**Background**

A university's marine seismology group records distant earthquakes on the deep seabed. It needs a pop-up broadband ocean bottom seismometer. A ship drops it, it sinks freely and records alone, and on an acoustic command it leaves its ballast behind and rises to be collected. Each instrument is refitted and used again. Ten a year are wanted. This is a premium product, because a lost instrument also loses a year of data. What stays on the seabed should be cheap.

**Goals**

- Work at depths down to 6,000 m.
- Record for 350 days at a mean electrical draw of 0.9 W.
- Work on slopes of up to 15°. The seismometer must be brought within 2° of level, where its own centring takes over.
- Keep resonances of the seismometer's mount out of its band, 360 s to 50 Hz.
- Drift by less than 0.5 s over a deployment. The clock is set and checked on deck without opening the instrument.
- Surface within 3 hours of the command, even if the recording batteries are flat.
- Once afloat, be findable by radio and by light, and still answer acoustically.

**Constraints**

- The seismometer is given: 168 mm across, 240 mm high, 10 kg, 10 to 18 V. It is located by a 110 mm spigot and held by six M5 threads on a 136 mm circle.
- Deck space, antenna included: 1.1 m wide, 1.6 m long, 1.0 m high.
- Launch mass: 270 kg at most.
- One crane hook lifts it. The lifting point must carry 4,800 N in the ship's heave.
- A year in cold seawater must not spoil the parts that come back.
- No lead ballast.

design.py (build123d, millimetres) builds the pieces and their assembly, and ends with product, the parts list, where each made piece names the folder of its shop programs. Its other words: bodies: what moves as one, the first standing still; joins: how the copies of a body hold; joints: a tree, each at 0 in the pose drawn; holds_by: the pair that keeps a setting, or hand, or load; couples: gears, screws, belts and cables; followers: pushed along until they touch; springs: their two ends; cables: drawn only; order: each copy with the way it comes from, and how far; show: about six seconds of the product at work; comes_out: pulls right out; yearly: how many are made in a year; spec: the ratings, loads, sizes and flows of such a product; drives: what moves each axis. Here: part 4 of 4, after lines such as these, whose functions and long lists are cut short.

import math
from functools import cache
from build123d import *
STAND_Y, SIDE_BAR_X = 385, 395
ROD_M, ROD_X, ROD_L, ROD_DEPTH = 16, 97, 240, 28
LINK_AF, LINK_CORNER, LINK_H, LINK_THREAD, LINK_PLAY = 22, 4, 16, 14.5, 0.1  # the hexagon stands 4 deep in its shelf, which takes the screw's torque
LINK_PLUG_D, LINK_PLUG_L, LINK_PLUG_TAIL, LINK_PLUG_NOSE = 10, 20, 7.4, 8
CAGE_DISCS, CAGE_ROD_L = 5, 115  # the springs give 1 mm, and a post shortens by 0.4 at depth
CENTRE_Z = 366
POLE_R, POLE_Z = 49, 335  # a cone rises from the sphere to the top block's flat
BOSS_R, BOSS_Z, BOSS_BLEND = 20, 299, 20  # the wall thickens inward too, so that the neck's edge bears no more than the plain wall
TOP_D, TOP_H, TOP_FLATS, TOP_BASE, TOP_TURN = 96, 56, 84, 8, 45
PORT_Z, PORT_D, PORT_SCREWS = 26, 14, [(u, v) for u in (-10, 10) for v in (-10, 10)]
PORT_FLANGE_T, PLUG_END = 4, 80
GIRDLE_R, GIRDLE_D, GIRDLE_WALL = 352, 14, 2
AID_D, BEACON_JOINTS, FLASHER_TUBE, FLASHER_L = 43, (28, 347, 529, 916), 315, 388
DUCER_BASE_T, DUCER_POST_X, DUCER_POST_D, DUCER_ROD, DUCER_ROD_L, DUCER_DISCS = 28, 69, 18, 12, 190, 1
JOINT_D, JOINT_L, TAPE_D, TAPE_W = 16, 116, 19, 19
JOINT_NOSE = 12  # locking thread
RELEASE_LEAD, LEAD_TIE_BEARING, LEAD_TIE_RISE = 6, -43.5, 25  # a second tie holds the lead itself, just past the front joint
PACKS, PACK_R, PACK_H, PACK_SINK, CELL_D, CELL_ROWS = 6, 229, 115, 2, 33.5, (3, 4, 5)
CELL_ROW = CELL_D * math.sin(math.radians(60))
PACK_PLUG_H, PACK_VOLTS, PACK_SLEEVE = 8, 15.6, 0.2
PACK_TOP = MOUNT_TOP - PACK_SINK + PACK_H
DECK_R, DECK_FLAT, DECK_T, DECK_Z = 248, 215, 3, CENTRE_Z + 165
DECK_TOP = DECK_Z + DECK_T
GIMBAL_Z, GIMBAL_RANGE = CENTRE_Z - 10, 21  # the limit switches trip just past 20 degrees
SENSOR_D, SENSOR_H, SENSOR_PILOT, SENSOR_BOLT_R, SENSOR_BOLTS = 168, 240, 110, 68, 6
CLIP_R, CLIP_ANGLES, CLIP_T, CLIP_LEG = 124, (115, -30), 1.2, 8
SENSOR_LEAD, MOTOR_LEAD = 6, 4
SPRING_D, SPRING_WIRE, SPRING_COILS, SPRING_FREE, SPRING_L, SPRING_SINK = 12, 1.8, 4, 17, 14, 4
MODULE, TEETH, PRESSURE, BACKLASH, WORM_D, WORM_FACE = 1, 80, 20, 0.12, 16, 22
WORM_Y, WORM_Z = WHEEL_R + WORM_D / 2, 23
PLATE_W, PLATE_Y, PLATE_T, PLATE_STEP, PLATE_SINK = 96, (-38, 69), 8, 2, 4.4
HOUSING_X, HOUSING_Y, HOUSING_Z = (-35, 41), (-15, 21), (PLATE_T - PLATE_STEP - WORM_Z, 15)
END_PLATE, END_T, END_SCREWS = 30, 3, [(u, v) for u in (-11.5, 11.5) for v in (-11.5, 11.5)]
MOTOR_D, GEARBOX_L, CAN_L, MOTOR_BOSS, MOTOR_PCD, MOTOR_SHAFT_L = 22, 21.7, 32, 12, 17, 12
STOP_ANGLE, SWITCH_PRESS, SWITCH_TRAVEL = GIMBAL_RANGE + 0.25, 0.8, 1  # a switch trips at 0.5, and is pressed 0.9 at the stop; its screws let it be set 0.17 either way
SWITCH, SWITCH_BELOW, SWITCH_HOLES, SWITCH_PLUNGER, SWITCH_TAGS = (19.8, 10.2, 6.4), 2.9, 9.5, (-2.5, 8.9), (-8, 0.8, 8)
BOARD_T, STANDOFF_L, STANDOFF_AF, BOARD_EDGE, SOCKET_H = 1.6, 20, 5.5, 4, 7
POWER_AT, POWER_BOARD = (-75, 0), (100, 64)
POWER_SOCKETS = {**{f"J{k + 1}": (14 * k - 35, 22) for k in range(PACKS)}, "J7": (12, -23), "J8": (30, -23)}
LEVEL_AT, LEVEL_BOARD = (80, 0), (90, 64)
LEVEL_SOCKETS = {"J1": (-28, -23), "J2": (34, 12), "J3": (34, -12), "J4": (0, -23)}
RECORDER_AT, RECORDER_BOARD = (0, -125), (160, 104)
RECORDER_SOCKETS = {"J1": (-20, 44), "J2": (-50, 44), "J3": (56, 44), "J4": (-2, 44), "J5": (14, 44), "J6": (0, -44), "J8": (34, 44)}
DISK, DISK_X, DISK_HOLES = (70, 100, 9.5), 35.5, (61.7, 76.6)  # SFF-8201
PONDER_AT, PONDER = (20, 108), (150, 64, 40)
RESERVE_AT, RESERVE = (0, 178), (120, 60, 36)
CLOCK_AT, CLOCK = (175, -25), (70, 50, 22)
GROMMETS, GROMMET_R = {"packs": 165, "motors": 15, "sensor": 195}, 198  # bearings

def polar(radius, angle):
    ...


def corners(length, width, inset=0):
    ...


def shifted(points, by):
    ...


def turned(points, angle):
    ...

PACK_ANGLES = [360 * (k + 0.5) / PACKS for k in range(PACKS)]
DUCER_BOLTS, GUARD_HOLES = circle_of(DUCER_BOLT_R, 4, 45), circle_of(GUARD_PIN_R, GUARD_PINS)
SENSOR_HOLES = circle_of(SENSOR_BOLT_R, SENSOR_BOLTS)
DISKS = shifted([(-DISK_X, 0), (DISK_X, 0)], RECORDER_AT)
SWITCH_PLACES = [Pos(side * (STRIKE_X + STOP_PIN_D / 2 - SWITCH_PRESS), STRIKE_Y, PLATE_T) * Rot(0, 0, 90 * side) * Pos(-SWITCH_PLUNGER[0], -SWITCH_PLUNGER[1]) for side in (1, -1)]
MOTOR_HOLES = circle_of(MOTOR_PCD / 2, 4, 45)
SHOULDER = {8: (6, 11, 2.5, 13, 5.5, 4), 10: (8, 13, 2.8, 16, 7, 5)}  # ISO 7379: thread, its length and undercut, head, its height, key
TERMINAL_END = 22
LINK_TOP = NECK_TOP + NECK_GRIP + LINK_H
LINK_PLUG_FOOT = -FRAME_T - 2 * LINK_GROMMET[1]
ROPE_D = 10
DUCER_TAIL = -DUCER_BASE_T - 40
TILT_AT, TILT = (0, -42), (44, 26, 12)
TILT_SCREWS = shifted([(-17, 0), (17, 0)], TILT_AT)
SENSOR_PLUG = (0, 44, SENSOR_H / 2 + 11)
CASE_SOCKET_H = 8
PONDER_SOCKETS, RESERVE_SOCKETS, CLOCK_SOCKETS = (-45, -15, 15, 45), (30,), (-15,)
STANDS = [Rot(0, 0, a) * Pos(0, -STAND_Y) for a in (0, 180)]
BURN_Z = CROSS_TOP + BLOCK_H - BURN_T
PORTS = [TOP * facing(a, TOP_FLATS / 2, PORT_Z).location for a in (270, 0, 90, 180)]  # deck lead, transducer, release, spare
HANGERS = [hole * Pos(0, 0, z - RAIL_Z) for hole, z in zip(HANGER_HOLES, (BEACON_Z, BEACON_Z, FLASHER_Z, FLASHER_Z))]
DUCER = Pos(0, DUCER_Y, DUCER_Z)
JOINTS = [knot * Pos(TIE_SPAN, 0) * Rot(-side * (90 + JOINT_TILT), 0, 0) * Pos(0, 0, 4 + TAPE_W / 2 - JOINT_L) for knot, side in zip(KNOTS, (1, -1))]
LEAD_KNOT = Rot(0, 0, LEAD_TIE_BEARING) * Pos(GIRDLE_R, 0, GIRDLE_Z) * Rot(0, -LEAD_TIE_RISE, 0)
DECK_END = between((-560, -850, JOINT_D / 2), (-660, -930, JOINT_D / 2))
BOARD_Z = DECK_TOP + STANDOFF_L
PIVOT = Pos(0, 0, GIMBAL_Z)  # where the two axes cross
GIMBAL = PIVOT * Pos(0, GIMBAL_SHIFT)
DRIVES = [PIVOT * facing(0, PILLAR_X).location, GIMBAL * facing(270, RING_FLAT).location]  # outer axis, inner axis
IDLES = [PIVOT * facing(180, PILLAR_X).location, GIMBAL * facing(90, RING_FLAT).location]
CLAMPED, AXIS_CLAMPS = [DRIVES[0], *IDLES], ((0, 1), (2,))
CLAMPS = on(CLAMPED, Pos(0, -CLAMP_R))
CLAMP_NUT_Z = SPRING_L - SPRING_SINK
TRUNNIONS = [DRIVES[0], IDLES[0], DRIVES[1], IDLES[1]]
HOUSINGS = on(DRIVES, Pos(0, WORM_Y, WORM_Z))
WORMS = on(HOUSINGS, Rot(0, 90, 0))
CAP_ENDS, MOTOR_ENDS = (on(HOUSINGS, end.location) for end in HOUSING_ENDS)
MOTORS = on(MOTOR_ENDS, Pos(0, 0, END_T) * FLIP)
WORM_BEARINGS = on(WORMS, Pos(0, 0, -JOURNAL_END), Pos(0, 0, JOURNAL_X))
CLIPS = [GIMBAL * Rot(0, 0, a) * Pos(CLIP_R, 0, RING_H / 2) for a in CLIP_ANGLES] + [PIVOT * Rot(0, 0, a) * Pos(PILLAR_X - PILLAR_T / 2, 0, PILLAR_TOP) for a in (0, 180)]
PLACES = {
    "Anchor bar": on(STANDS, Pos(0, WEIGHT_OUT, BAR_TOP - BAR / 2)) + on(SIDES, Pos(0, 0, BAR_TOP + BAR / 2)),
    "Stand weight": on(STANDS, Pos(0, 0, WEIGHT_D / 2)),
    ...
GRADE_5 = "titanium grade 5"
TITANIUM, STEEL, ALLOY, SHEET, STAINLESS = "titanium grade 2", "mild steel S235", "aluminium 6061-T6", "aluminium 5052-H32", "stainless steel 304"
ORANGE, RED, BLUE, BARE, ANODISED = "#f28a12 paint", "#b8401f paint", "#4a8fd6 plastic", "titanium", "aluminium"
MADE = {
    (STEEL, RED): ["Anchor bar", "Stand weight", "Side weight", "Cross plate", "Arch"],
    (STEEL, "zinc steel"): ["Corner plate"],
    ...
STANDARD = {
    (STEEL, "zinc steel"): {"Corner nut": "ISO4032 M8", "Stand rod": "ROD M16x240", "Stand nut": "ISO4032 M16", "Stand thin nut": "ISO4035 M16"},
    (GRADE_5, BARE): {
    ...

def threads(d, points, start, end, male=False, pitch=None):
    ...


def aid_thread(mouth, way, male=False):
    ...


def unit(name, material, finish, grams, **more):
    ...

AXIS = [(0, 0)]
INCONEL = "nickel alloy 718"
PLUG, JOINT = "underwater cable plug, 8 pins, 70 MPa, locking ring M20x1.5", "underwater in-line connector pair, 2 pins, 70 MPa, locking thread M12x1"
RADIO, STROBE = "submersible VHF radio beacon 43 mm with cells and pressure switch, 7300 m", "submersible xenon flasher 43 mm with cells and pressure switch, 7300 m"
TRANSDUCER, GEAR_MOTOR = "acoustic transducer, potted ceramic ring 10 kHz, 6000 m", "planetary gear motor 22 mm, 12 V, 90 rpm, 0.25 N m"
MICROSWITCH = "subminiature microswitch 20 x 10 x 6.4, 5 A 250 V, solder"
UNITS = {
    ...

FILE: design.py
    "Link grommet": unit("slit rubber grommet for a 10 mm hole, 10 x 7, 6 mm panel", "rubber", "black rubber", 0.7, flexible=True),
    "Link plug": unit("single-pin underwater plug, 70 MPa, locking thread M8x1, moulded on the burn link's lead", "neoprene", "black rubber", 3,
                      threads=threads(LINK_PLUG_NOSE, AXIS, LINK_PLUG_L / 2, LINK_PLUG_L - 2, True, 1)),
    "Link socket": unit("single-pin underwater cable socket, 70 MPa, locking thread M8x1", "neoprene", "black rubber", 4, threads=threads(LINK_PLUG_NOSE, AXIS, LINK_PLUG_L / 2, LINK_PLUG_L, pitch=1)),
    "Link washer": unit("large washer ISO 7093 M10, titanium", TITANIUM, BARE, 7),
    "Link spring": unit("stack of 9 disc springs DIN 2093 A 20 x 10.2 x 1.1 in series, 13.95 free, 1200 N at 11.5", INCONEL, "bright steel", 19),
    "Link screw": unit("shoulder screw 10 x 16, M8, ISO 7379, titanium", GRADE_5, BARE, 13.6, threads=threads(8, AXIS, -SHOULDER[10][2], -SHOULDER[10][1], male=True)),
    "Frame spring": unit("stack of 4 disc springs DIN 2093 A 16 x 8.2 x 0.9 in series, 5 free, 600 N at 4.4", INCONEL, "bright steel", 4.4),
    "Cage spring": unit("stack of 5 disc springs DIN 2093 A 12.5 x 6.2 x 0.7 in series, 5 free, 590 N at 4", INCONEL, "bright steel", 2.7),
    "Post spring": unit("disc spring DIN 2093 B 25 x 12.2 x 0.9, 1.6 free, 780 N at 1.15", INCONEL, "bright steel", 2.8),
    "Frame screw": unit("shoulder screw 8 x 12, M6, ISO 7379, titanium", GRADE_5, BARE, 6.8, threads=threads(6, AXIS, -SHOULDER[8][2], -SHOULDER[8][1], male=True)),
    "Trim weight": unit("diver's weight 2 kg, cast stainless steel 316, unpolished", "stainless steel 316", "#55574f", 2000),
    "Cage terminal": unit("potted ring terminal M6", "copper", "tinned copper", 3),
    "Rope hitch": unit("laid polyester cord 10 mm, hitched", "polyester cord", "#e6dcc3 fabric", 30, flexible=True),
    "Vacuum port": unit("vacuum port and relief valve M12, two poppets in series, opens outward at 0.3 bar, sealed against 70 MPa", GRADE_5, BARE, 28, threads=threads(12, AXIS, 0, -12, male=True)),
    "Connector": unit("flanged underwater bulkhead connector, 8 pins, 70 MPa, with its O-rings", TITANIUM, BARE, 42, threads=threads(20, AXIS, 20, 10, True, 1.5)),
    "Plug ring": unit(PLUG, TITANIUM, BARE, 28, threads=threads(20, AXIS, 10, 20, pitch=1.5)),
    "Plug boot": unit(PLUG, "polyurethane", "black rubber", 26),
    "Blanking cap": unit("pressure cap for the bulkhead connector, M20x1.5", TITANIUM, BARE, 36, threads=threads(20, AXIS, 10, 20, pitch=1.5)),
    "Beacon switch": unit(RADIO, "aluminium", "black plastic", 62, threads=aid_thread(BEACON_JOINTS[0], 1, True)),
    "Beacon ring": unit(RADIO, "aluminium", "aluminium", 28),
    "Beacon tube": unit(RADIO, "aluminium", "white paint", 900, threads=aid_thread(BEACON_JOINTS[0], 1) + aid_thread(BEACON_JOINTS[1], -1)),
    "Beacon nose": unit(RADIO, "aluminium", "black plastic", 330, threads=aid_thread(BEACON_JOINTS[1], -1, True) + threads(6, AXIS, BEACON_JOINTS[2], BEACON_JOINTS[2] - 12)),
    "Beacon whip": unit(RADIO, "stainless steel 316", "stainless steel", 70,
                        threads=threads(6, AXIS, BEACON_JOINTS[2], BEACON_JOINTS[2] - 10, True) + threads(4, AXIS, BEACON_JOINTS[3], BEACON_JOINTS[3] + 8, True)),
    "Beacon tip": unit(RADIO, "PVC", "#f0653a plastic", 3, threads=threads(4, AXIS, BEACON_JOINTS[3], BEACON_JOINTS[3] + 10)),
    "Flasher tube": unit(STROBE, "aluminium", "#f0301a paint", 850, threads=aid_thread(FLASHER_TUBE, -1)),
    "Flasher lens": unit(STROBE, "glass", "clear", 140, threads=aid_thread(FLASHER_TUBE, -1, True)),
    "Transducer foot": unit(TRANSDUCER, TITANIUM, BARE, 480, threads=threads(5, DUCER_BOLTS, 0, 10)),
    "Transducer head": unit(TRANSDUCER, "polyurethane and ceramic", "black rubber", 760),
    "Joint socket": unit(JOINT, "neoprene", "#b4b6bc plastic", 18, threads=threads(JOINT_NOSE, AXIS, JOINT_L / 2, JOINT_L / 2 - JOINT_NOSE, pitch=1)),
    "Joint plug": unit(JOINT, "neoprene", "black rubber", 18, threads=threads(JOINT_NOSE, AXIS, JOINT_L / 2, JOINT_L / 2 - JOINT_NOSE + 2, True, 1)),
    "Tape wrap": unit("self-adhesive vinyl tape 19 mm", "PVC", "#f2d430 plastic", 2, flexible=True),
    **dict.fromkeys(("Joint tie", "Lead tie"), unit("nylon band 3.6 wide with ratchet, black", "pa66", "black plastic", 0.7, flexible=True)),
    "Deck plug": unit("serial plug of the deck lead", "neoprene", "black rubber", 18),
    "Lug spring": unit("stack of 4 disc springs DIN 2093 A 16 x 8.2 x 0.9 in series, 5 free, 600 N at 4.4", "spring steel 51CrV4", "phosphated, dark grey", 4.2),
    "Shoulder screw": unit("shoulder screw 8 x 10, M6, ISO 7379, 12.9", "alloy steel 12.9", "blackened steel", 11.3, threads=threads(6, AXIS, -SHOULDER[8][2], -SHOULDER[8][1], male=True)),
    "Cell pack": unit("lithium primary battery pack, 12 DD cells 4s3p, 15.6 V 90 Ah, with fuses, diodes and thermal protection", "lithium cells", "#2f8f4e plastic", 2650),
    "Pack tape": unit("self-adhesive vinyl tape 12 mm, wound 0.5 mm thick", "PVC", "black plastic", 3.7, flexible=True),
    "Grommet": unit("slit rubber grommet for a 20 mm hole, 20 x 15, 3 mm panel", "rubber", "black rubber", 2.17, flexible=True),
    "Standoff": unit("hexagon standoff M3 x 20, female-female, 5.5 across flats, brass", "brass", "brass", 3.52, threads=threads(3, AXIS, 0, STANDOFF_L / 2) + threads(3, AXIS, STANDOFF_L, STANDOFF_L / 2)),
    "Disk": unit("hard disk 2.5 inch, 40 GB, 5 V 2.5 W, 1 A at spin-up", "aluminium", "dark grey paint", 110, threads=threads(3, corners(*DISK_HOLES), 0, 4)),
    "Transponder": unit("acoustic transponder with release output 18 V 2 A, cased", "aluminium", "#c9b458 paint", 550, threads=threads(4, corners(*PONDER[:2], 8), 0, 10)),
    "Transponder battery": unit("lithium primary battery pack 19.5 V 13 Ah, cased, with fuse and thermal protection", "lithium cells", "#2b4f9e plastic", 580, threads=threads(4, corners(*RESERVE[:2], 8), 0, 10)),
    "Time base": unit("microcomputer-compensated crystal time base, 4.9152 MHz and 1 pulse a second, 0.01 ppm, 5 V 20 mW, cased", "aluminium", "#b8bcc2 paint", 110, threads=threads(4, corners(*CLOCK[:2], 8), 0, 10)),
    "Desiccant": unit("silica gel canister 70 x 18", "silica gel", "white plastic", 55),
    "Sensor": unit("three-component force-feedback seismometer 360 s to 50 Hz, with mass lock and centring, 10 to 18 V 0.5 W", "stainless steel 304", "stainless steel", 10000,
                   threads=threads(5, SENSOR_HOLES, -SENSOR_H / 2, 12 - SENSOR_H / 2) + threads(3, TILT_SCREWS, SENSOR_H / 2, SENSOR_H / 2 - 8)),
    "Tilt sensor": unit("two-axis tilt sensor, 30 degrees, 5 V", "aluminium", "black plastic", 22),
    "Sensor clip": unit("nylon P-clip 6 mm, 10 wide, M4, black", "pa6", "black plastic", 0.65, flexible=True),
    "Motor clip": unit("nylon P-clip 4 mm, 10 wide, M4, black", "pa6", "black plastic", 0.55, flexible=True),
    "Spring pin": unit("slotted spring pin ISO 8752 4 x 30, heavy duty, 11.24 kN", "spring steel", "oiled spring steel", 1.77),
    "Gimbal wave spring": unit("wave spring washer for bearing 6901, 23.6 x 18.8 x 0.3, 2.2 free, 67 N at 1.2", "spring steel", "bright steel", 0.38, flexible=True),
    "Worm wave spring": unit("wave spring washer for bearing 6900, 21.6 x 17.8 x 0.3, 2.06 free, 30 N at 1.2", "spring steel", "bright steel", 0.28, flexible=True),
    "Limit switch": unit(MICROSWITCH, "pbt", "black plastic", 1.3),
    "Switch plunger": unit(MICROSWITCH, "pbt", "red plastic", 0.02),
    "Switch terminals": unit(MICROSWITCH, "brass", "silver-plated", 0.28),
    "Limit diode": unit("rectifier diode 1N4002, DO-41, 1 A", "copper", "black plastic", 0.3),
    "Key": unit("parallel key DIN6885 A 3 x 3 x 8, steel C45", "steel C45", "bright steel", 0.52),
    "Sector washer": unit("large washer ISO 7093 M4", "stainless steel 316", "stainless steel", 0.8),
    **dict.fromkeys(("Release washer", "Clamp washer"), unit("large washer ISO 7093 M5", "stainless steel 316", "stainless steel", 1.4)),
    "Transducer washer": unit("large washer ISO 7093 M5, titanium", TITANIUM, BARE, 0.8),
    "Cage insulator": unit("large washer ISO 7093 M6, nylon", "pa66", "white plastic", 0.4),
    **dict.fromkeys(("Foot washer", "Cage washer", "Trim washer"), unit("large washer ISO 7093 M6, titanium", TITANIUM, BARE, 1.6)),
    "Gearbox": unit(GEAR_MOTOR, "steel and zinc", "steel", 32.5, threads=threads(2.5, MOTOR_HOLES, 0, -4)),
    "Motor": unit(GEAR_MOTOR, "zinc steel", "grey zinc steel", 48),
    "Motor shaft": unit(GEAR_MOTOR, "steel C45", "steel", 2),
}
PIECES = {
    **{name: {"folder": name.lower().replace(" ", "_"), "material": material, "finish": finish} for (material, finish), names in MADE.items() for name in names},
    **{name: {"bought": size, "material": material, "finish": finish} for (material, finish), sizes in STANDARD.items() for name, size in sizes.items()},
    **UNITS,
}
PLACES |= {"Liner": PLACES["Arch"], "Saddle": PLACES["Arch"], "Burn link": STANDS, "Link socket": PLACES["Link plug"], "Hanger": HANGERS, "Clamp bracket": IDLES[1:], "Plug ring": PORTS[:3], "Plug boot": PORTS[:3],
           "Joint socket": JOINTS, "Joint plug": JOINTS, "Worm housing": HOUSINGS, "Worm": WORMS, "Gearbox": MOTORS, "Motor": MOTORS, "Motor shaft": MOTORS,
           **dict.fromkeys(("Switch plunger", "Switch terminals", "Limit diode"), PLACES["Limit switch"]),
           **dict.fromkeys(("Gimbal bearing inner", "Gimbal bearing outer"), TRUNNIONS), **dict.fromkeys(("Worm bearing inner", "Worm bearing outer"), WORM_BEARINGS)}


def every(*names):
    return [f"{name}-{k + 1}" for name in names for k in range(len(PLACES.get(name, [0])))]


def share(k, parts, *names):
    """The k-th of so many equal runs of each piece's copies."""
    return [copy for name in names for run in [len(every(name)) // parts] for copy in every(name)[k * run:(k + 1) * run]]


def point(place, x=0, y=0, z=0):
    return [round(v, 3) for v in (place * Pos(x, y, z)).position]


def way(place, x=0, y=0, z=1):
    return [round(v, 5) for v in (place * Pos(x, y, z)).position - place.position]


# Links
def clamps(k, *names):
    """Those copies that belong to the friction clamps of gimbal axis k."""
    return [copy for n in AXIS_CLAMPS[k] for copy in share(n, len(CLAMPS), *names)]


def carried(k):
    """What stands still when gimbal axis k turns."""
    return share(k, 2, "Gimbal bearing outer", "Gimbal wave spring", "Bearing cap", "Cap screw", "Drive plate", "Plate screw", "Limit switch", "Switch terminals", "Limit diode", "Switch washer",
                 "Switch screw", "Worm housing", "Housing screw", "Worm bearing outer", "Worm wave spring", "Worm cap", "Motor plate", "End screw", "Gearbox", "Motor", "Motor screw"
                 ) + clamps(k, "Friction shoe", "Friction washer", "Clamp bolt", "Clamp spring", "Clamp washer", "Clamp nut")


def swung(k):
    """What turns with gimbal axis k."""
    return share(k, 2, "Drive shaft", "Idle shaft", "Spring pin", "Gimbal bearing inner", "Key", "Sector", "Sector washer", "Sector screw", "Stop pin") + clamps(k, "Quadrant", "Quadrant screw")


BODIES = {
    "anchor": every("Anchor bar", "Stand weight", "Side weight", "U-bolt", "Corner plate", "Corner nut", "Stand rod", "Stand nut", "Stand thin nut", "Cross plate", "Arch", "Liner", "Peg bush",
                    "Release block", "Burn plate", "Release cap", "Release washer", "Release screw"),
    "gimbal ring": [*every("Gimbal ring", "Clamp bracket", "Bracket screw"), *swung(0), *carried(1), *share(0, 2, "Sensor clip", "Motor clip", "Clip washer", "Clip screw")],
    "cradle": every("Cradle", "Sensor", "Sensor screw", "Tilt sensor", "Tilt screw") + swung(1),
    **{name: share(k, 2, "Worm", "Worm bearing inner", "Motor shaft", "Set screw") for k, name in enumerate(("outer worm", "inner worm"))},
    **{f"limit {k + 1}": [plunger] for k, plunger in enumerate(every("Switch plunger"))},
}
BODIES["float"] = [copy for copy in every(*PIECES) if not any(copy in body for body in BODIES.values())]
AXES = [("outer gimbal", "float", "gimbal ring", "outer worm"), ("inner gimbal", "gimbal ring", "cradle", "inner worm")]


def joined(firsts, seconds, how):
    """Joins copies in turn; the shorter list is spread evenly over the longer."""
    count = max(len(firsts), len(seconds))
    return [[firsts[k * len(firsts) // count], seconds[k * len(seconds) // count], how] for k in range(count)]


# Welds are TIG on titanium and MAG on steel. Screws and plain nuts are set with thread locker, which also keeps titanium from galling.
# Dowels and stop pins (m6 in H7) are pressed in with retaining compound as well
JOINS = [
    *joined(every("Anchor bar"), every("Stand weight", "Side weight"), "weld"), *joined(every("Arch"), every("Cross plate"), "weld"), *joined(every("Liner"), every("Arch"), "glue"),
    *joined(every("Peg bush"), every("Arch"), "press"), *joined(every("Link plug"), every("Link grommet"), "press"),
    *joined(every("Saddle stud"), every("Saddle"), "weld"), *joined(every("Hanger stud"), every("Hanger"), "weld"), ["Bail-1", "Top block-1", "weld"], ["Rope hitch-1", "Bail-1", "tie"],
    *joined(every("Front shelf", "Rear shelf", "Tab", "Right rail", "Left rail"), ["Girdle-1"], "weld"),
    *joined(every("Strap"), every("Right rail", "Left rail"), "weld"), *joined(every("Strap"), ["Front shelf-1"], "weld"),
    *joined(every("Flange dowel"), ["Lower shell-1"], "press"), *joined(every("Guard pin"), ["Transducer base-1"], "press"), *joined(every("Guard pin"), ["Guard ring-1"], "press"),
    *joined(every("Tape wrap"), ["Joint socket-1", "Joint plug-1", "Joint socket-2", "Joint plug-2"], "glue"),
    *joined(every("Joint tie", "Lead tie"), ["Girdle-1"], "tie"), *joined(every("Joint tie"), ["Tape wrap-2", "Tape wrap-4"], "tie"),
    *joined(every("Hanger sleeve"), ["Beacon tube-1", "Flasher tube-1"], "glue"), *joined(every("Hanger"), every("Hanger sleeve"), "clamp"), *joined(every("Hanger pad"), every("Hanger plate"), "glue"),
    *joined(every("Deck nut"), ["Deck-1"], "press"), *joined(every("Strap nut"), ["Upper ring-1"], "press"), *joined(every("Friction shoe"), every("Pillar", "Clamp bracket"), "press"),
    *joined(every("Pack tape"), every("Cell pack"), "glue"), *joined(every("Pack pad"), every("Pack strap"), "glue"),
    *joined(every("Pillar dowel"), ["Mounting ring-1"], "press"), *joined(every("Stop pin"), every("Sector"), "press"),
    *joined(every("Spring pin"), ["Gimbal ring-1", "Cradle-1"], "press"), *joined(every("Gimbal bearing inner"), ["Drive shaft-1", "Idle shaft-1", "Drive shaft-2", "Idle shaft-2"], "press"),
    *joined(every("Worm bearing inner"), every("Worm"), "press"), *joined(every("Limit diode"), every("Switch terminals"), "solder"),
]


# Order of assembly
ABOVE, BELOW = [0, 0, 1], [0, 0, -1]


def put(copies, source=ABOVE, travel=60, **more):
    return {"put": [copies] if isinstance(copies, str) else copies, "from": source, "travel": travel, **more}


def fit(copies, travel=50, sign=1):
    """Steps that bring copies in along their own axes, those of one piece and direction together."""
    batches = {}
    for copy in copies:
        name, number = copy.rsplit("-", 1)
        batches.setdefault((name, *way(PLACES[name][int(number) - 1], z=sign)), []).append(copy)
    return [put(batch, list(key[1:]), travel) for key, batch in batches.items()]


def group(name, steps, source=ABOVE, travel=100):
    return [{"group": name, "steps": steps}, put("@" + name, source, travel)]


def worm_drive(k):
    mine, motor_side, cap_side = (lambda *names: share(k, 2, *names)), way(MOTOR_ENDS[k]), way(CAP_ENDS[k])
    bearings = [put(share(2 * k + end, 4, "Worm bearing inner", "Worm bearing outer"), source, 30) for end, source in enumerate((cap_side, motor_side))]
    motor = [put(mine("Gearbox", "Motor", "Motor shaft")), put(mine("Motor plate"), cap_side, 20), *fit(mine("Motor screw"), 20)]
    return [put(mine("Worm housing")), *group(f"worm {k + 1}", [put(mine("Worm")), *bearings], cap_side),
            *[step for washer in mine("Worm wave spring") for step in fit([washer], 20)], *fit(mine("Worm cap"), 20),
            *group(f"motor {k + 1}", motor, motor_side, 30), *fit(mine("End screw"), 15), *fit(mine("Set screw"), 30)]


def trunnions(k):
    return [put(share(2 * k + end, 4, "Gimbal bearing inner", "Gimbal bearing outer"), way(TRUNNIONS[2 * k + end])) for end in (0, 1)]


def friction_clamp(n):
    """The bolt comes down inside the empty cradle, and goes out through one of its holes."""
    mine = lambda *names: share(n, len(CLAMPS), *names)
    return [{"group": f"clamp bolt {n + 1}", "steps": fit(mine("Clamp bolt")) + fit(mine("Friction washer"), 60, -1)},
            {"put": [f"@clamp bolt {n + 1}"], "path": [way(CLAMPS[n], z=-110), [0, 0, 200]]}, *fit(mine("Clamp spring", "Clamp washer", "Clamp nut"), 30)]


def gimbal_axis(k):
    mine, out = (lambda *names: share(k, 2, *names)), way(DRIVES[k])
    return [*trunnions(k), *[step for washer in mine("Gimbal wave spring") for step in fit([washer], 20)], *fit(mine("Bearing cap", "Cap screw"), 20),
            put(mine("Drive plate"), out, 100), *fit(mine("Plate screw"), 20),
            *[put(share(2 * k + end, 4, "Limit switch", "Switch plunger", "Switch terminals"), out, 20) for end in (0, 1)], *fit(mine("Limit diode", "Switch washer", "Switch screw", "Key"), 20),
            *group(f"sector {k + 1}", [put(mine("Sector")), *fit(mine("Stop pin"))], out), *fit(mine("Sector washer", "Sector screw"), 20),
            *group(f"worm drive {k + 1}", worm_drive(k)), *fit(mine("Housing screw"), 20), *[step for n in AXIS_CLAMPS[k] for step in friction_clamp(n)]]


def shod(n):
    """A pillar or the bracket, with its friction shoe pressed in."""
    return [put(every("Pillar", "Clamp bracket")[n]), *fit([f"Friction shoe-{n + 1}"], 20, -1)]


def stand(k):
    mine = lambda *names: share(k, 2, *names)
    nuts = [put(share(2 * level + k, 8, "Stand nut"), ABOVE, ROD_L) for level in range(4)]
    head = [put(mine("Cross plate")), put(mine("Arch")), put(mine("Liner")), put(mine("Peg bush")), put(mine("Stand thin nut"), [0, 1, 0])]
    return [put(mine("Stand rod")), *nuts, *group(f"stand head {k + 1}", head), *fit(mine("Release block")), put(mine("Burn plate", "Burn link")), *fit(mine("Release cap", "Release washer", "Release screw"), 70)]


def member(k):
    return [put(f"Anchor bar-{k + 1}"), put(every("Stand weight", "Side weight")[k], ABOVE, 100)]

GIMBAL_STEPS = [
    put("Gimbal ring-1"), *group("cradle", [put("Cradle-1"), *fit(clamps(1, "Quadrant", "Quadrant screw"), 20)], ABOVE, 160), *fit(share(1, 2, "Drive shaft", "Idle shaft"), 60), *fit(share(1, 2, "Spring pin")),
    *group("bracket", shod(2), BELOW), *fit(every("Bracket screw"), 20), *gimbal_axis(1),
    *fit(clamps(0, "Quadrant") + clamps(0, "Quadrant screw"), 20), *fit(share(0, 2, "Drive shaft", "Idle shaft")), *fit(share(0, 2, "Spring pin")),
    *group("drive pillar", shod(0), way(DRIVES[0]), 80), *group("idle pillar", shod(1), way(IDLES[0]), 80), *gimbal_axis(0), put(every("Buttress"), BELOW), *fit(every("Toe screw"), 26),
    *fit(every("Sensor clip", "Motor clip", "Clip washer", "Clip screw"), 30), put("Sensor-1", ABOVE, 260), *fit(every("Sensor screw")), put("Tilt sensor-1"), *fit(every("Tilt screw"))]
DECK_STEPS = [
    put("Deck-1"), *fit(every("Deck nut", "Grommet", "Standoff", "Standoff screw", "Disk", "Disk screw")), put(every("Power board", "Levelling board", "Recorder board")), *fit(every("Board screw")),
    put(every("Recorder cover", "Transponder", "Transponder battery", "Time base", "Desiccant")), *fit(every("Cover screw", "Desiccant screw", "Case screw"))]
CHASSIS_STEPS = [
    put("Mounting ring-1"), *fit(every("Pillar dowel")), *fit(every("Cell pack"), 130), {"put": every("Pack tape"), "in_place": "wound"},
    *group("gimbal", GIMBAL_STEPS, ABOVE, 260), put(every("Web"), ABOVE, 130), *fit(every("Pillar screw", "Web foot screw")),
    *group("upper ring", [put("Upper ring-1"), *fit(every("Strap nut", "Deck post", "Post foot screw"))], ABOVE, 200), *fit(every("Web screw", "Stay screw"), 20),
    *[step for k in range(PACKS) for step in group(f"strap {k + 1}", [put(f"Pack strap-{k + 1}"), put(f"Pack pad-{k + 1}", BELOW, 130)], ABOVE, 60)],
    *fit(every("Strap screw"), 20), *group("deck", DECK_STEPS), put(every("Deck brace")), *fit(every("Deck screw", "Brace screw"))]
FRAME_STEPS = [put("Girdle-1"), put(every("Front shelf", "Rear shelf", "Tab")), put(every("Right rail", "Left rail"), BELOW), put(every("Strap"), BELOW)]
BLOCK_STEPS = [put("Top block-1"), put("Bail-1"), put("Neck O-ring-1", BELOW, 30), put("Port O-ring-1", ABOVE, 20), put("Vacuum port-1", ABOVE, 20), *fit(every("Connector", "Connector screw"), 30)]
LID_STEPS = [put("Upper shell-1"), *group("top block", BLOCK_STEPS), *fit(every("Block screw"), 80)]
FLOAT_STEPS = [
    put("Lower shell-1"), put("Foot-1", BELOW), *fit(every("Foot washer", "Foot screw", "Flange dowel")), *group("girdle frame", FRAME_STEPS, BELOW, 340), *fit(every("Frame washer", "Frame spring", "Frame screw"), 25),
    *group("chassis", CHASSIS_STEPS, ABOVE, 200), *fit(every("Lug washer", "Lug spring", "Shoulder screw"), 60),
    put("Main O-ring-1", ABOVE, 300), *group("lid", LID_STEPS, ABOVE, 300), *fit(every("Flange screw", "Shelf screw", "Flange washer", "Flange nut"), 45),
    *[step for k in range(4) for step in group(f"saddle {k + 1}", [put(f"Saddle-{k + 1}"), put(f"Saddle stud-{k + 1}"), put(f"Saddle nut-{k + 1}")], BELOW)], put(every("Saddle washer")), put(share(1, 2, "Saddle nut"))]
GUARD_STEPS = [put("Transducer base-1"), put(every("Transducer foot", "Transducer head"), ABOVE, 80), *fit(every("Transducer washer", "Transducer screw", "Guard pin")), put("Guard ring-1")]
TRIM_STEPS = [put("Trim arm-1"), put("Trim weight-1"), *fit(every("Trim washer", "Trim screw", "Trim nut"))]
POST_STEPS = [put(every("Post rod"), ABOVE, 30), *fit(share(0, 4, "Post nut"), 15), *fit(share(1, 4, "Post nut") + every("Transducer post"), DUCER_ROD_L), *fit(share(2, 4, "Post nut") + share(0, 2, "Post washer"), 60)]
BEACON_STEPS = [put(every("Beacon switch", "Beacon ring", "Beacon tube", "Beacon nose", "Beacon whip", "Beacon tip")), {"put": share(0, 2, "Hanger sleeve"), "in_place": "wound"}]
FLASHER_STEPS = [put(every("Flasher tube", "Flasher lens")), {"put": share(1, 2, "Hanger sleeve"), "in_place": "wound"}]
ORDER = [
    *group("member 1", member(0)), *group("member 3", member(2)), *group("member 2", member(1), BELOW), *group("member 4", member(3)),
    *fit(every("U-bolt"), 70, -1), *fit(every("Corner plate", "Corner nut")), *stand(0), *stand(1),
    *group("float", FLOAT_STEPS, ABOVE, 400), *fit(every("Link washer", "Link spring", "Link screw", "Link grommet", "Link plug", "Link socket"), 30),
    *fit(every("Cage post"), 20), *group("cage", [put("Cage-1"), put(every("Cage rod"), ABOVE, CAGE_ROD_L), put(every("Cage seat nut"), BELOW, CAGE_ROD_L), *fit(every("Cage terminal") + share(1, 2, "Cage nut"), 20)], ABOVE, CAGE_ROD_L),
    *fit(every("Cage insulator", "Cage washer", "Cage spring") + share(0, 2, "Cage nut"), 22),
    *group("trim", TRIM_STEPS), *POST_STEPS, *group("transducer", GUARD_STEPS),
    *[{"put": copies, "path": [[0, 0, 15], [0, -30, 0], [0, 0, 70]]} for copies in (share(1, 2, "Post washer"), every("Post spring"), share(3, 4, "Post nut"))],  # in under the guard ring
    *[step for k in range(4) for step in group(f"hanger {k + 1}", [put(f"Hanger-{k + 1}"), put(f"Hanger stud-{k + 1}"), put(f"Rail nut-{k + 1}")], BELOW, 45)],
    put(every("Rail washer"), ABOVE, 40), put(share(1, 2, "Rail nut"), ABOVE, 40),
    *group("beacon", BEACON_STEPS, BELOW, 70), *group("flasher", FLASHER_STEPS, BELOW, 70),
    *[step for k in range(4) for step in group(f"hanger plate {k + 1}", [put(f"Hanger plate-{k + 1}"), put(f"Hanger pad-{k + 1}")], BELOW, 25)], *fit(every("Hanger nut"), 25),
    *[put(share(k, 3, "Plug ring", "Plug boot"), way(PORTS[k]), 20) for k in range(3)], put("Blanking cap-1", way(PORTS[3]), 20),
    *[put(share(k, 2, "Joint socket", "Joint plug"), ABOVE, 20) for k in range(2)], put("Deck plug-1"), {"put": every("Tape wrap"), "in_place": "wound"}, {"put": every("Joint tie", "Lead tie", "Rope hitch"), "in_place": "tied"},
]


# Cables
def run(d, finish, *stages):
    """A cable through stages (body, point, point, ...); a point may be (point, direction)."""
    marks = [(body, *(p if len(p) == 2 else (p,))) for body, *points in stages for p in points]
    return {"d": d, "finish": finish, "through": [[body, *map(list, rest)] for body, *rest in marks]}


def over(radius, bearing, elevation):
    flat, rise = polar(radius, elevation)
    return (*polar(flat, bearing), CENTRE_Z + rise)


def leaving(place, z):
    return point(place, z=z), way(place)


def entering(place, z, sign=1):
    return point(place, z=z), way(place, z=sign)


def socket(board_at, sockets, name):
    return (*shifted([sockets[name]], board_at)[0], BOARD_Z + BOARD_T + SOCKET_H)


def lid_socket(case_at, size, x):
    return case_at[0] + x, case_at[1], DECK_TOP + size[2] + CASE_SOCKET_H


def arch(start, end, top):
    """Up from one socket and down into another."""
    return (start, ABOVE), ((start[0] + end[0]) / 2, (start[1] + end[1]) / 2, top), (end, BELOW)


def grommet(name, bearing, off=4):
    """Below and above a grommet, a little off its middle."""
    (x, y), = shifted([polar(off, bearing)], polar(GROMMET_R, GROMMETS[name]))
    return ((x, y, DECK_Z - 3), ABOVE), (x, y, DECK_TOP + 6)


def gimballed(*points):
    return [point(GIMBAL, *p) for p in points]


def through_clip(k, d, sign=1):
    return point(CLIPS[k], -CLIP_LEG - d / 2, 0, d / 2 + CLIP_T), way(CLIPS[k], 0, sign, 0)


POLES = ((-1.25, "red plastic"), (1.25, "black plastic"))


def pack_lead(k, side, finish):
    """From a pack's plug round the ring of packs, up through the deck's edge and over to the power board."""
    bearing, rise, plug_z = PACK_ANGLES[k], GROMMETS["packs"], PACK_TOP + PACK_PLUG_H
    start = (*turned([(PACK_R + CELL_ROW, 2.5 * side)], bearing)[0], plug_z)
    turn = (rise - bearing + 180) % 360 - 180
    count, _ = divmod(abs(turn) - 10, 20)
    lying = [(*polar(PACK_R + CELL_ROW + 10 + 2 * side, bearing + math.copysign(5 + 20 * n, turn)), plug_z + 9 + 2 * abs(turn) / 60) for n in range(int(count) + 1)]
    below, above = grommet("packs", bearing + 12 * side, 5.5)
    x, y, z = socket(POWER_AT, POWER_SOCKETS, f"J{k + 1}")
    return run(2, finish, ("float", (start, ABOVE), *lying, ((*below[0][:2], DECK_Z - 50), ABOVE), below, *arch(above, (x + side, y, z), BOARD_Z + 30)))


def power_lead(start, end, top):
    return [run(2, finish, ("float", *arch((start[0] + side, *start[1:]), (end[0] + side, *end[1:]), top))) for side, finish in POLES]


def loom(k, end):
    """From a connector down the top block's neck, round a slack turn that lets the lid be lifted, to a socket."""
    bearing = TOP_TURN + 90 * (k - 1)
    down = [point(PORTS[k], 0, -3.8, -32.2), *[(point(PORTS[k], 0, -drop, -36), BELOW) for drop in (13, PORT_Z + POLE_Z - BOSS_Z + 8)]]
    last = math.degrees(math.atan2(end[1], end[0]))
    coil = [(*polar(70 + 5 * k, last - 70 * n), 612 + 2 * n + 5 * k) for n in range(int((last - bearing) % 360 / 70) + 4, 0, -1)]
    return run(4, "grey plastic", ("float", (point(PORTS[k], z=-10), way(PORTS[k], z=-1)), (point(PORTS[k], z=-23), way(PORTS[k], z=-1)), *down, *coil, (end, BELOW)))


def motor_tail(k, y=0):
    return point(DRIVES[k], HOUSING_X[1] + END_T + GEARBOX_L + CAN_L + 6, WORM_Y + y, WORM_Z)


def limit_leads(k, body):
    """The motor cable's second core goes to the near limit switch's COM, from its NC to the far one's NC, and from that one's COM to the motor, so the two diodes are opposed.
    Plus on the first core turns the axis toward the near switch. A tripped switch stops its own way only, and its diode lets the axis back off."""
    spot, z = (lambda *p: point(DRIVES[k], *p)), PLATE_T + SWITCH[2] / 2
    (near_nc, near_com), (far_nc, far_com) = ([point(DRIVES[k] * at, x + math.copysign(0.25, x), -SWITCH_BELOW - 4.2, SWITCH[2] / 2) for x in SWITCH_TAGS[::2]] for at in SWITCH_PLACES)
    out = [spot(110, 54, WORM_Z + 4), spot(114, 44, WORM_Z + 8), spot(104, 32, WORM_Z + 6), spot(74, 32, z + 10), spot(54, 19, z + 5), spot(42, 5, z + 2), spot(29, -2, z)]
    across = [spot(25, -35, z), spot(15, -36, z), spot(0, -37.5, z), spot(-19, -40, z + 4), spot(-30, -37, z + 8), spot(-30, -23, z + 5)]
    back = [spot(-25, -41, z), spot(-17, -43, z), spot(0, -42, z), spot(26, -42, z + 3), spot(41, -36, z + 3), spot(47, -8, z + 3), spot(57, 12, z), spot(74, 28, z + 4), spot(103, 28, WORM_Z - 3), spot(116, 28, WORM_Z - 5), spot(118, 41, WORM_Z - 2)]
    return [run(1.5, "blue plastic", (body, *way_of)) for way_of in ((motor_tail(k, 7), *out, near_com), (near_nc, *across, far_nc), (far_com, *back, motor_tail(k, -7)))]


POWER, LEVEL, RECORDER = ((lambda name, a=a, s=s: socket(a, s, name)) for a, s in ((POWER_AT, POWER_SOCKETS), (LEVEL_AT, LEVEL_SOCKETS), (RECORDER_AT, RECORDER_SOCKETS)))
PONDER_PLUGS = [lid_socket(PONDER_AT, PONDER, x) for x in PONDER_SOCKETS]
CATHODE = point(PLACES["Cage terminal"][0], TERMINAL_END, 0, 2.5), way(PLACES["Cage terminal"][0], -1, 0, 0)
ANODES = [(point(plug, z=2 * LINK_PLUG_L), BELOW) for plug in PLACES["Link plug"]]
PIGTAILS = [[(point(plug, z=LINK_PLUG_FOOT), BELOW), (31, side * 402, 336.5), (20, side * 390, 338), ((LINK_AF / 2, side * STAND_Y, BURN_Z + LINK_TOP - LINK_H + 5), (-1, 0, 0))]
            for plug, side in zip(PLACES["Link plug"], (-1, 1))]  # each link's own lead, from its plug into its head
SPLICE = [(137, -329, 405), (98, -339, 417)]  # the moulded sleeve in which the release lead's two cores part
ROPE_SPLICE = [(-160, 20, 664), (-204, 26, 633), (-252, 22, 594)]  # the rope is spliced into a ring
BIGHT = [(80, 405, 547), (120, 400, 542), (147, 375, 522), (158, 352, 492), (150, 350, 455), (122, 378, 422)]
OUTER_UP, INNER_UP, SENSOR_UP = grommet("motors", 90, 3), grommet("motors", 270, 3), grommet("sensor", 0, 0)

# Rails: six packs, 15.6 V and 0.5 A each -> power board J1-J6 (a fuse and a blocking diode each) -> J7 recorder (0.8 A while both disks spin up), J8 levelling board (1 A).
#   Recorder: 5 V 1 A from a step-down module for controller, buffer and time base (J8); 5 V 3 A from a converter of their own, with a soft start, for the two disks (J6);
#   5 V analog from a linear regulator. J2 feeds the sensor and takes its three channels and the tilt sensor's two; J3 is the deck lead's serial line with the time pulses
#   in and out, J4 the levelling board's line, J5 the transponder's.
#   Levelling board: J2 outer motor, J3 inner motor, each 12 V by pulse width from a bridge limited to 0.5 A, through that axis's two limit switches. The worms are the brakes.
#   Transponder battery, 19.5 V -> transponder -> transducer, and 18 V 2 A through the release lead and a plug each to both burn links (anodes, potted but for their necks) and the cage (cathode).
CABLES = [
    run(10, "black rubber", ("float", leaving(PORTS[0], PLUG_END), (114, -110, 711), (143, -120, 662), (165, -150, 617), (177, -202, 564), (167, -249, 517), (137, -294, 483), (85, -345, 460), (10, -383, 446),
                             (-53, -404, 441), (-104, -440, 421), (-155, -490, 390), (-235, -560, 333), (-321, -640, 262), (-410, -722, 140), (-490, -793, 28), entering(DECK_END, 0))),
    run(8, "black rubber", ("float", leaving(PORTS[1], PLUG_END), (112, 116, 718), (122, 152, 683), (104, 202, 626), (78, 260, 572), (60, 320, 546), (62, 370, 545), BIGHT[0])),
    run(16, "#e6cf3a plastic", ("float", *BIGHT)),
    run(8, "black rubber", ("float", BIGHT[-1], (85, 412, 402), (40, 430, 398), (8, 430, 418), entering(DUCER, DUCER_TAIL))),
    run(RELEASE_LEAD, "black rubber", ("float", leaving(PORTS[2], PLUG_END), (-114, 110, 716), (-140, 134, 674), over(334, 128, 48), over(332, 108, 30), over(333, 80, 16), over(335, 48, 10), entering(JOINTS[1], 0))),
    run(RELEASE_LEAD, "black rubber", ("float", leaving(JOINTS[1], JOINT_L), (369, 0, 364), (349, -65, 358), (324, -134, 358), (300, -195, 353), (282, -225, 346),
                                       (point(LEAD_KNOT, (GIRDLE_D + RELEASE_LEAD) / 2), way(LEAD_KNOT, 0, -1, 0)), entering(JOINTS[0], JOINT_L, -1))),
    run(RELEASE_LEAD, "black rubber", ("float", entering(JOINTS[0], 0, -1), SPLICE[0])),
    run(10, "#b4b6bc plastic", ("float", *SPLICE)),
    run(4, "black rubber", ("float", SPLICE[1], (83, -348, 426), CATHODE)),
    run(3, "black rubber", ("float", SPLICE[1], (80, -347, 416), (64, -357, 416), (50, -364, 416), (38, -380, 416), (38, -398, 412), ANODES[0])),
    run(3, "black rubber", ("float", entering(JOINTS[1], 0, -1), over(338, 34, 7), over(342, 58, 5), (95, 345, 388), (60, 358, 400), (42, 378, 412), (38, 398, 410), ANODES[1])),
    *[run(3, "black rubber", ("float", *pigtail)) for pigtail in PIGTAILS],
    run(ROPE_D, "#e6dcc3 fabric", ("float", (-8, -8, 830), (-38, -14, 820), (-66, -12, 778), (-103, -2, 722), (-148, 10, 666), (-204, 18, 626), (-254, 16, 586), (-288, 26, 535), (-290, 64, 520),
                                   (-258, 78, 566), (-204, 44, 625), (-148, 24, 664), (-100, 12, 724), (-62, 5, 780), (-36, 3, 822), (-8, 8, 831))),
    run(24, "#e6dcc3 fabric", ("float", *ROPE_SPLICE)),
    *[pack_lead(k, *pole) for k in range(PACKS) for pole in POLES],
    loom(0, RECORDER("J3")), loom(1, PONDER_PLUGS[0]), loom(2, PONDER_PLUGS[1]),
    *power_lead(POWER("J7"), RECORDER("J1"), BOARD_Z + 42),
    *power_lead(POWER("J8"), LEVEL("J1"), BOARD_Z + 36),
    run(3, "grey plastic", ("float", *arch(LEVEL("J4"), RECORDER("J4"), BOARD_Z + 46))),
    run(3, "grey plastic", ("float", *arch(PONDER_PLUGS[2], RECORDER("J5"), BOARD_Z + 58))),
    run(3, "grey plastic", ("float", *arch(lid_socket(CLOCK_AT, CLOCK, CLOCK_SOCKETS[0]), RECORDER("J8"), BOARD_Z + 40))),
    *power_lead(lid_socket(RESERVE_AT, RESERVE, RESERVE_SOCKETS[0]), PONDER_PLUGS[3], BOARD_Z + 50),
    *[run(1, "grey plastic", ("float", (RECORDER("J6"), ABOVE), (x / 4, y - 51, BOARD_Z + 14), (x / 2, y - 58, BOARD_Z), (x, y - 57, DECK_TOP + 8), ((x, y - DISK[1] / 2, DECK_TOP + 4), (0, 1, 0)))) for x, y in DISKS],
    run(3, "black plastic", ("cradle", (point(GIMBAL, 0, TILT_AT[1] + TILT[1] / 2, SENSOR_H / 2 + 7), (0, 1, 0)), point(GIMBAL, 0, -3, SENSOR_H / 2 + 7))),
    # A free loop lies between each two grips on different links, a quarter longer or more than the widest that they part
    run(SENSOR_LEAD, "grey plastic", ("cradle", (point(GIMBAL, *SENSOR_PLUG), (0, 1, 0)), *gimballed((0, 85, 133), (8, 120, 112), (22, 132, 75))),
        ("gimbal ring", *gimballed((18, 127, 44), (-8, 118, 25)), through_clip(0, SENSOR_LEAD), *gimballed((-82, 94, 27), (-124, 90, 37))),
        ("float", *gimballed((-152, 68, 41), (-146, 34, 35)), through_clip(3, SENSOR_LEAD), *gimballed((-142, -32, 42), (-170, -52, 90), (-190, -58, 135)), SENSOR_UP[0], *arch(SENSOR_UP[1], RECORDER("J2"), BOARD_Z + 50))),
    run(MOTOR_LEAD, "black plastic", ("gimbal ring", (motor_tail(1, 7), way(DRIVES[1], 1, 0, 0)), *gimballed((122, -134, 52), (100, -105, 38), (88, -80, 24)), through_clip(1, MOTOR_LEAD), *gimballed((113, -29, 29))),
        ("float", *gimballed((124, 4, 60), (130, 27, 64), (135, 38, 47), (136, 24, 31)), through_clip(2, MOTOR_LEAD, -1), *gimballed((139, -26, 37), (150, -36, 80), (176, -4, 122), (191, 36, 148)), INNER_UP[0], *arch(INNER_UP[1], LEVEL("J3"), BOARD_Z + 34))),
    run(MOTOR_LEAD, "black plastic", ("float", (motor_tail(0, 7), way(DRIVES[0], 1, 0, 0)), *gimballed((181, 117, 75), (188, 104, 112), (194, 64, 144)), OUTER_UP[0], *arch(OUTER_UP[1], LEVEL("J2"), BOARD_Z + 28))),
    *limit_leads(0, "float"), *limit_leads(1, "gimbal ring"),
]

product = {
    "name": "Pop-up broadband ocean bottom seismometer",
    "yearly": 10,
    "pieces": PIECES,
    "bodies": BODIES,
    "joins": JOINS,
    "joints": [
        # the float rises by its buoyancy once the necks have corroded through, and goes on to the surface
        {"name": "release", "type": "slide", "on": "anchor", "moves": "float", "at": [0, 0, BURN_Z], "axis": [0, 0, 1], "range": [0, 400], "comes_out": True, "holds_by": ["Burn plate-1", "Burn link-1"]},
        *[{"name": name, "type": "hinge", "on": base, "moves": link, "at": point(PIVOT), "axis": way(DRIVES[k]), "range": [-GIMBAL_RANGE, GIMBAL_RANGE]} for k, (name, base, link, _) in enumerate(AXES)],
        *[{"name": worm, "type": "hinge", "on": base, "moves": worm, "at": point(WORMS[k]), "axis": way(WORMS[k])} for k, (_, base, _, worm) in enumerate(AXES)],
        *[{"name": f"limit {k + 1}", "type": "slide", "on": AXES[k // 2][1], "moves": f"limit {k + 1}", "at": point(switch, *SWITCH_PLUNGER, SWITCH[2] / 2), "axis": way(switch, 0, -1, 0), "range": [0, SWITCH_TRAVEL]}
          for k, switch in enumerate(PLACES["Limit switch"])],
    ],
    "followers": [{"joint": f"limit {k + 1}", "between": [plunger, f"Stop pin-{k // 2 + 1}"], "toward": -1} for k, plunger in enumerate(every("Switch plunger"))],
    "couples": [{"follows": worm, "drive": name, "ratio": TEETH, "between": [f"Worm-{k + 1}", f"Sector-{k + 1}"]} for k, (name, _, _, worm) in enumerate(AXES)],
    # 0.25 N m through 80:1 at 35 % gives 7 N m, of which each friction clamp takes 1.3; 90 rpm gives 6.7 degrees a second. The worm locks itself
    "drives": [{"joint": name, "by": [f"Gearbox-{k + 1}", f"Motor shaft-{k + 1}"], "rated": rated, "peak": peak, "speed": 6, "brake": True}
               for k, ((name, *_), rated, peak) in enumerate(zip(AXES, (2.4, 3.7), (4.4, 5.7)))],
    "springs": [{"copy": f"Clamp spring-{n + 1}", "from": [base, point(CLAMPS[n], z=-SPRING_SINK)], "to": [base, point(CLAMPS[n], z=CLAMP_NUT_Z)]} for (_, base, *_), own in zip(AXES, AXIS_CLAMPS) for n in own],
    "cables": CABLES,
    "order": ORDER,
    "show": [
        {"move": {"outer gimbal": 18, "inner gimbal": -15}, "seconds": 1.2}, {"move": {"outer gimbal": -12, "inner gimbal": 16}, "seconds": 1.4},
        {"move": {"outer gimbal": 0, "inner gimbal": 0}, "seconds": 1}, {"move": {"release": 400}, "seconds": 2.4},
    ],
    "spec": {"grams": 240000, "volts": PACK_VOLTS, "watts": 0.9,
             "loads": [{"on": "Bail-1", "newtons": 4800, "way": ABOVE}, *[{"on": link, "newtons": 900, "way": BELOW} for link in every("Link screw")]]},
}
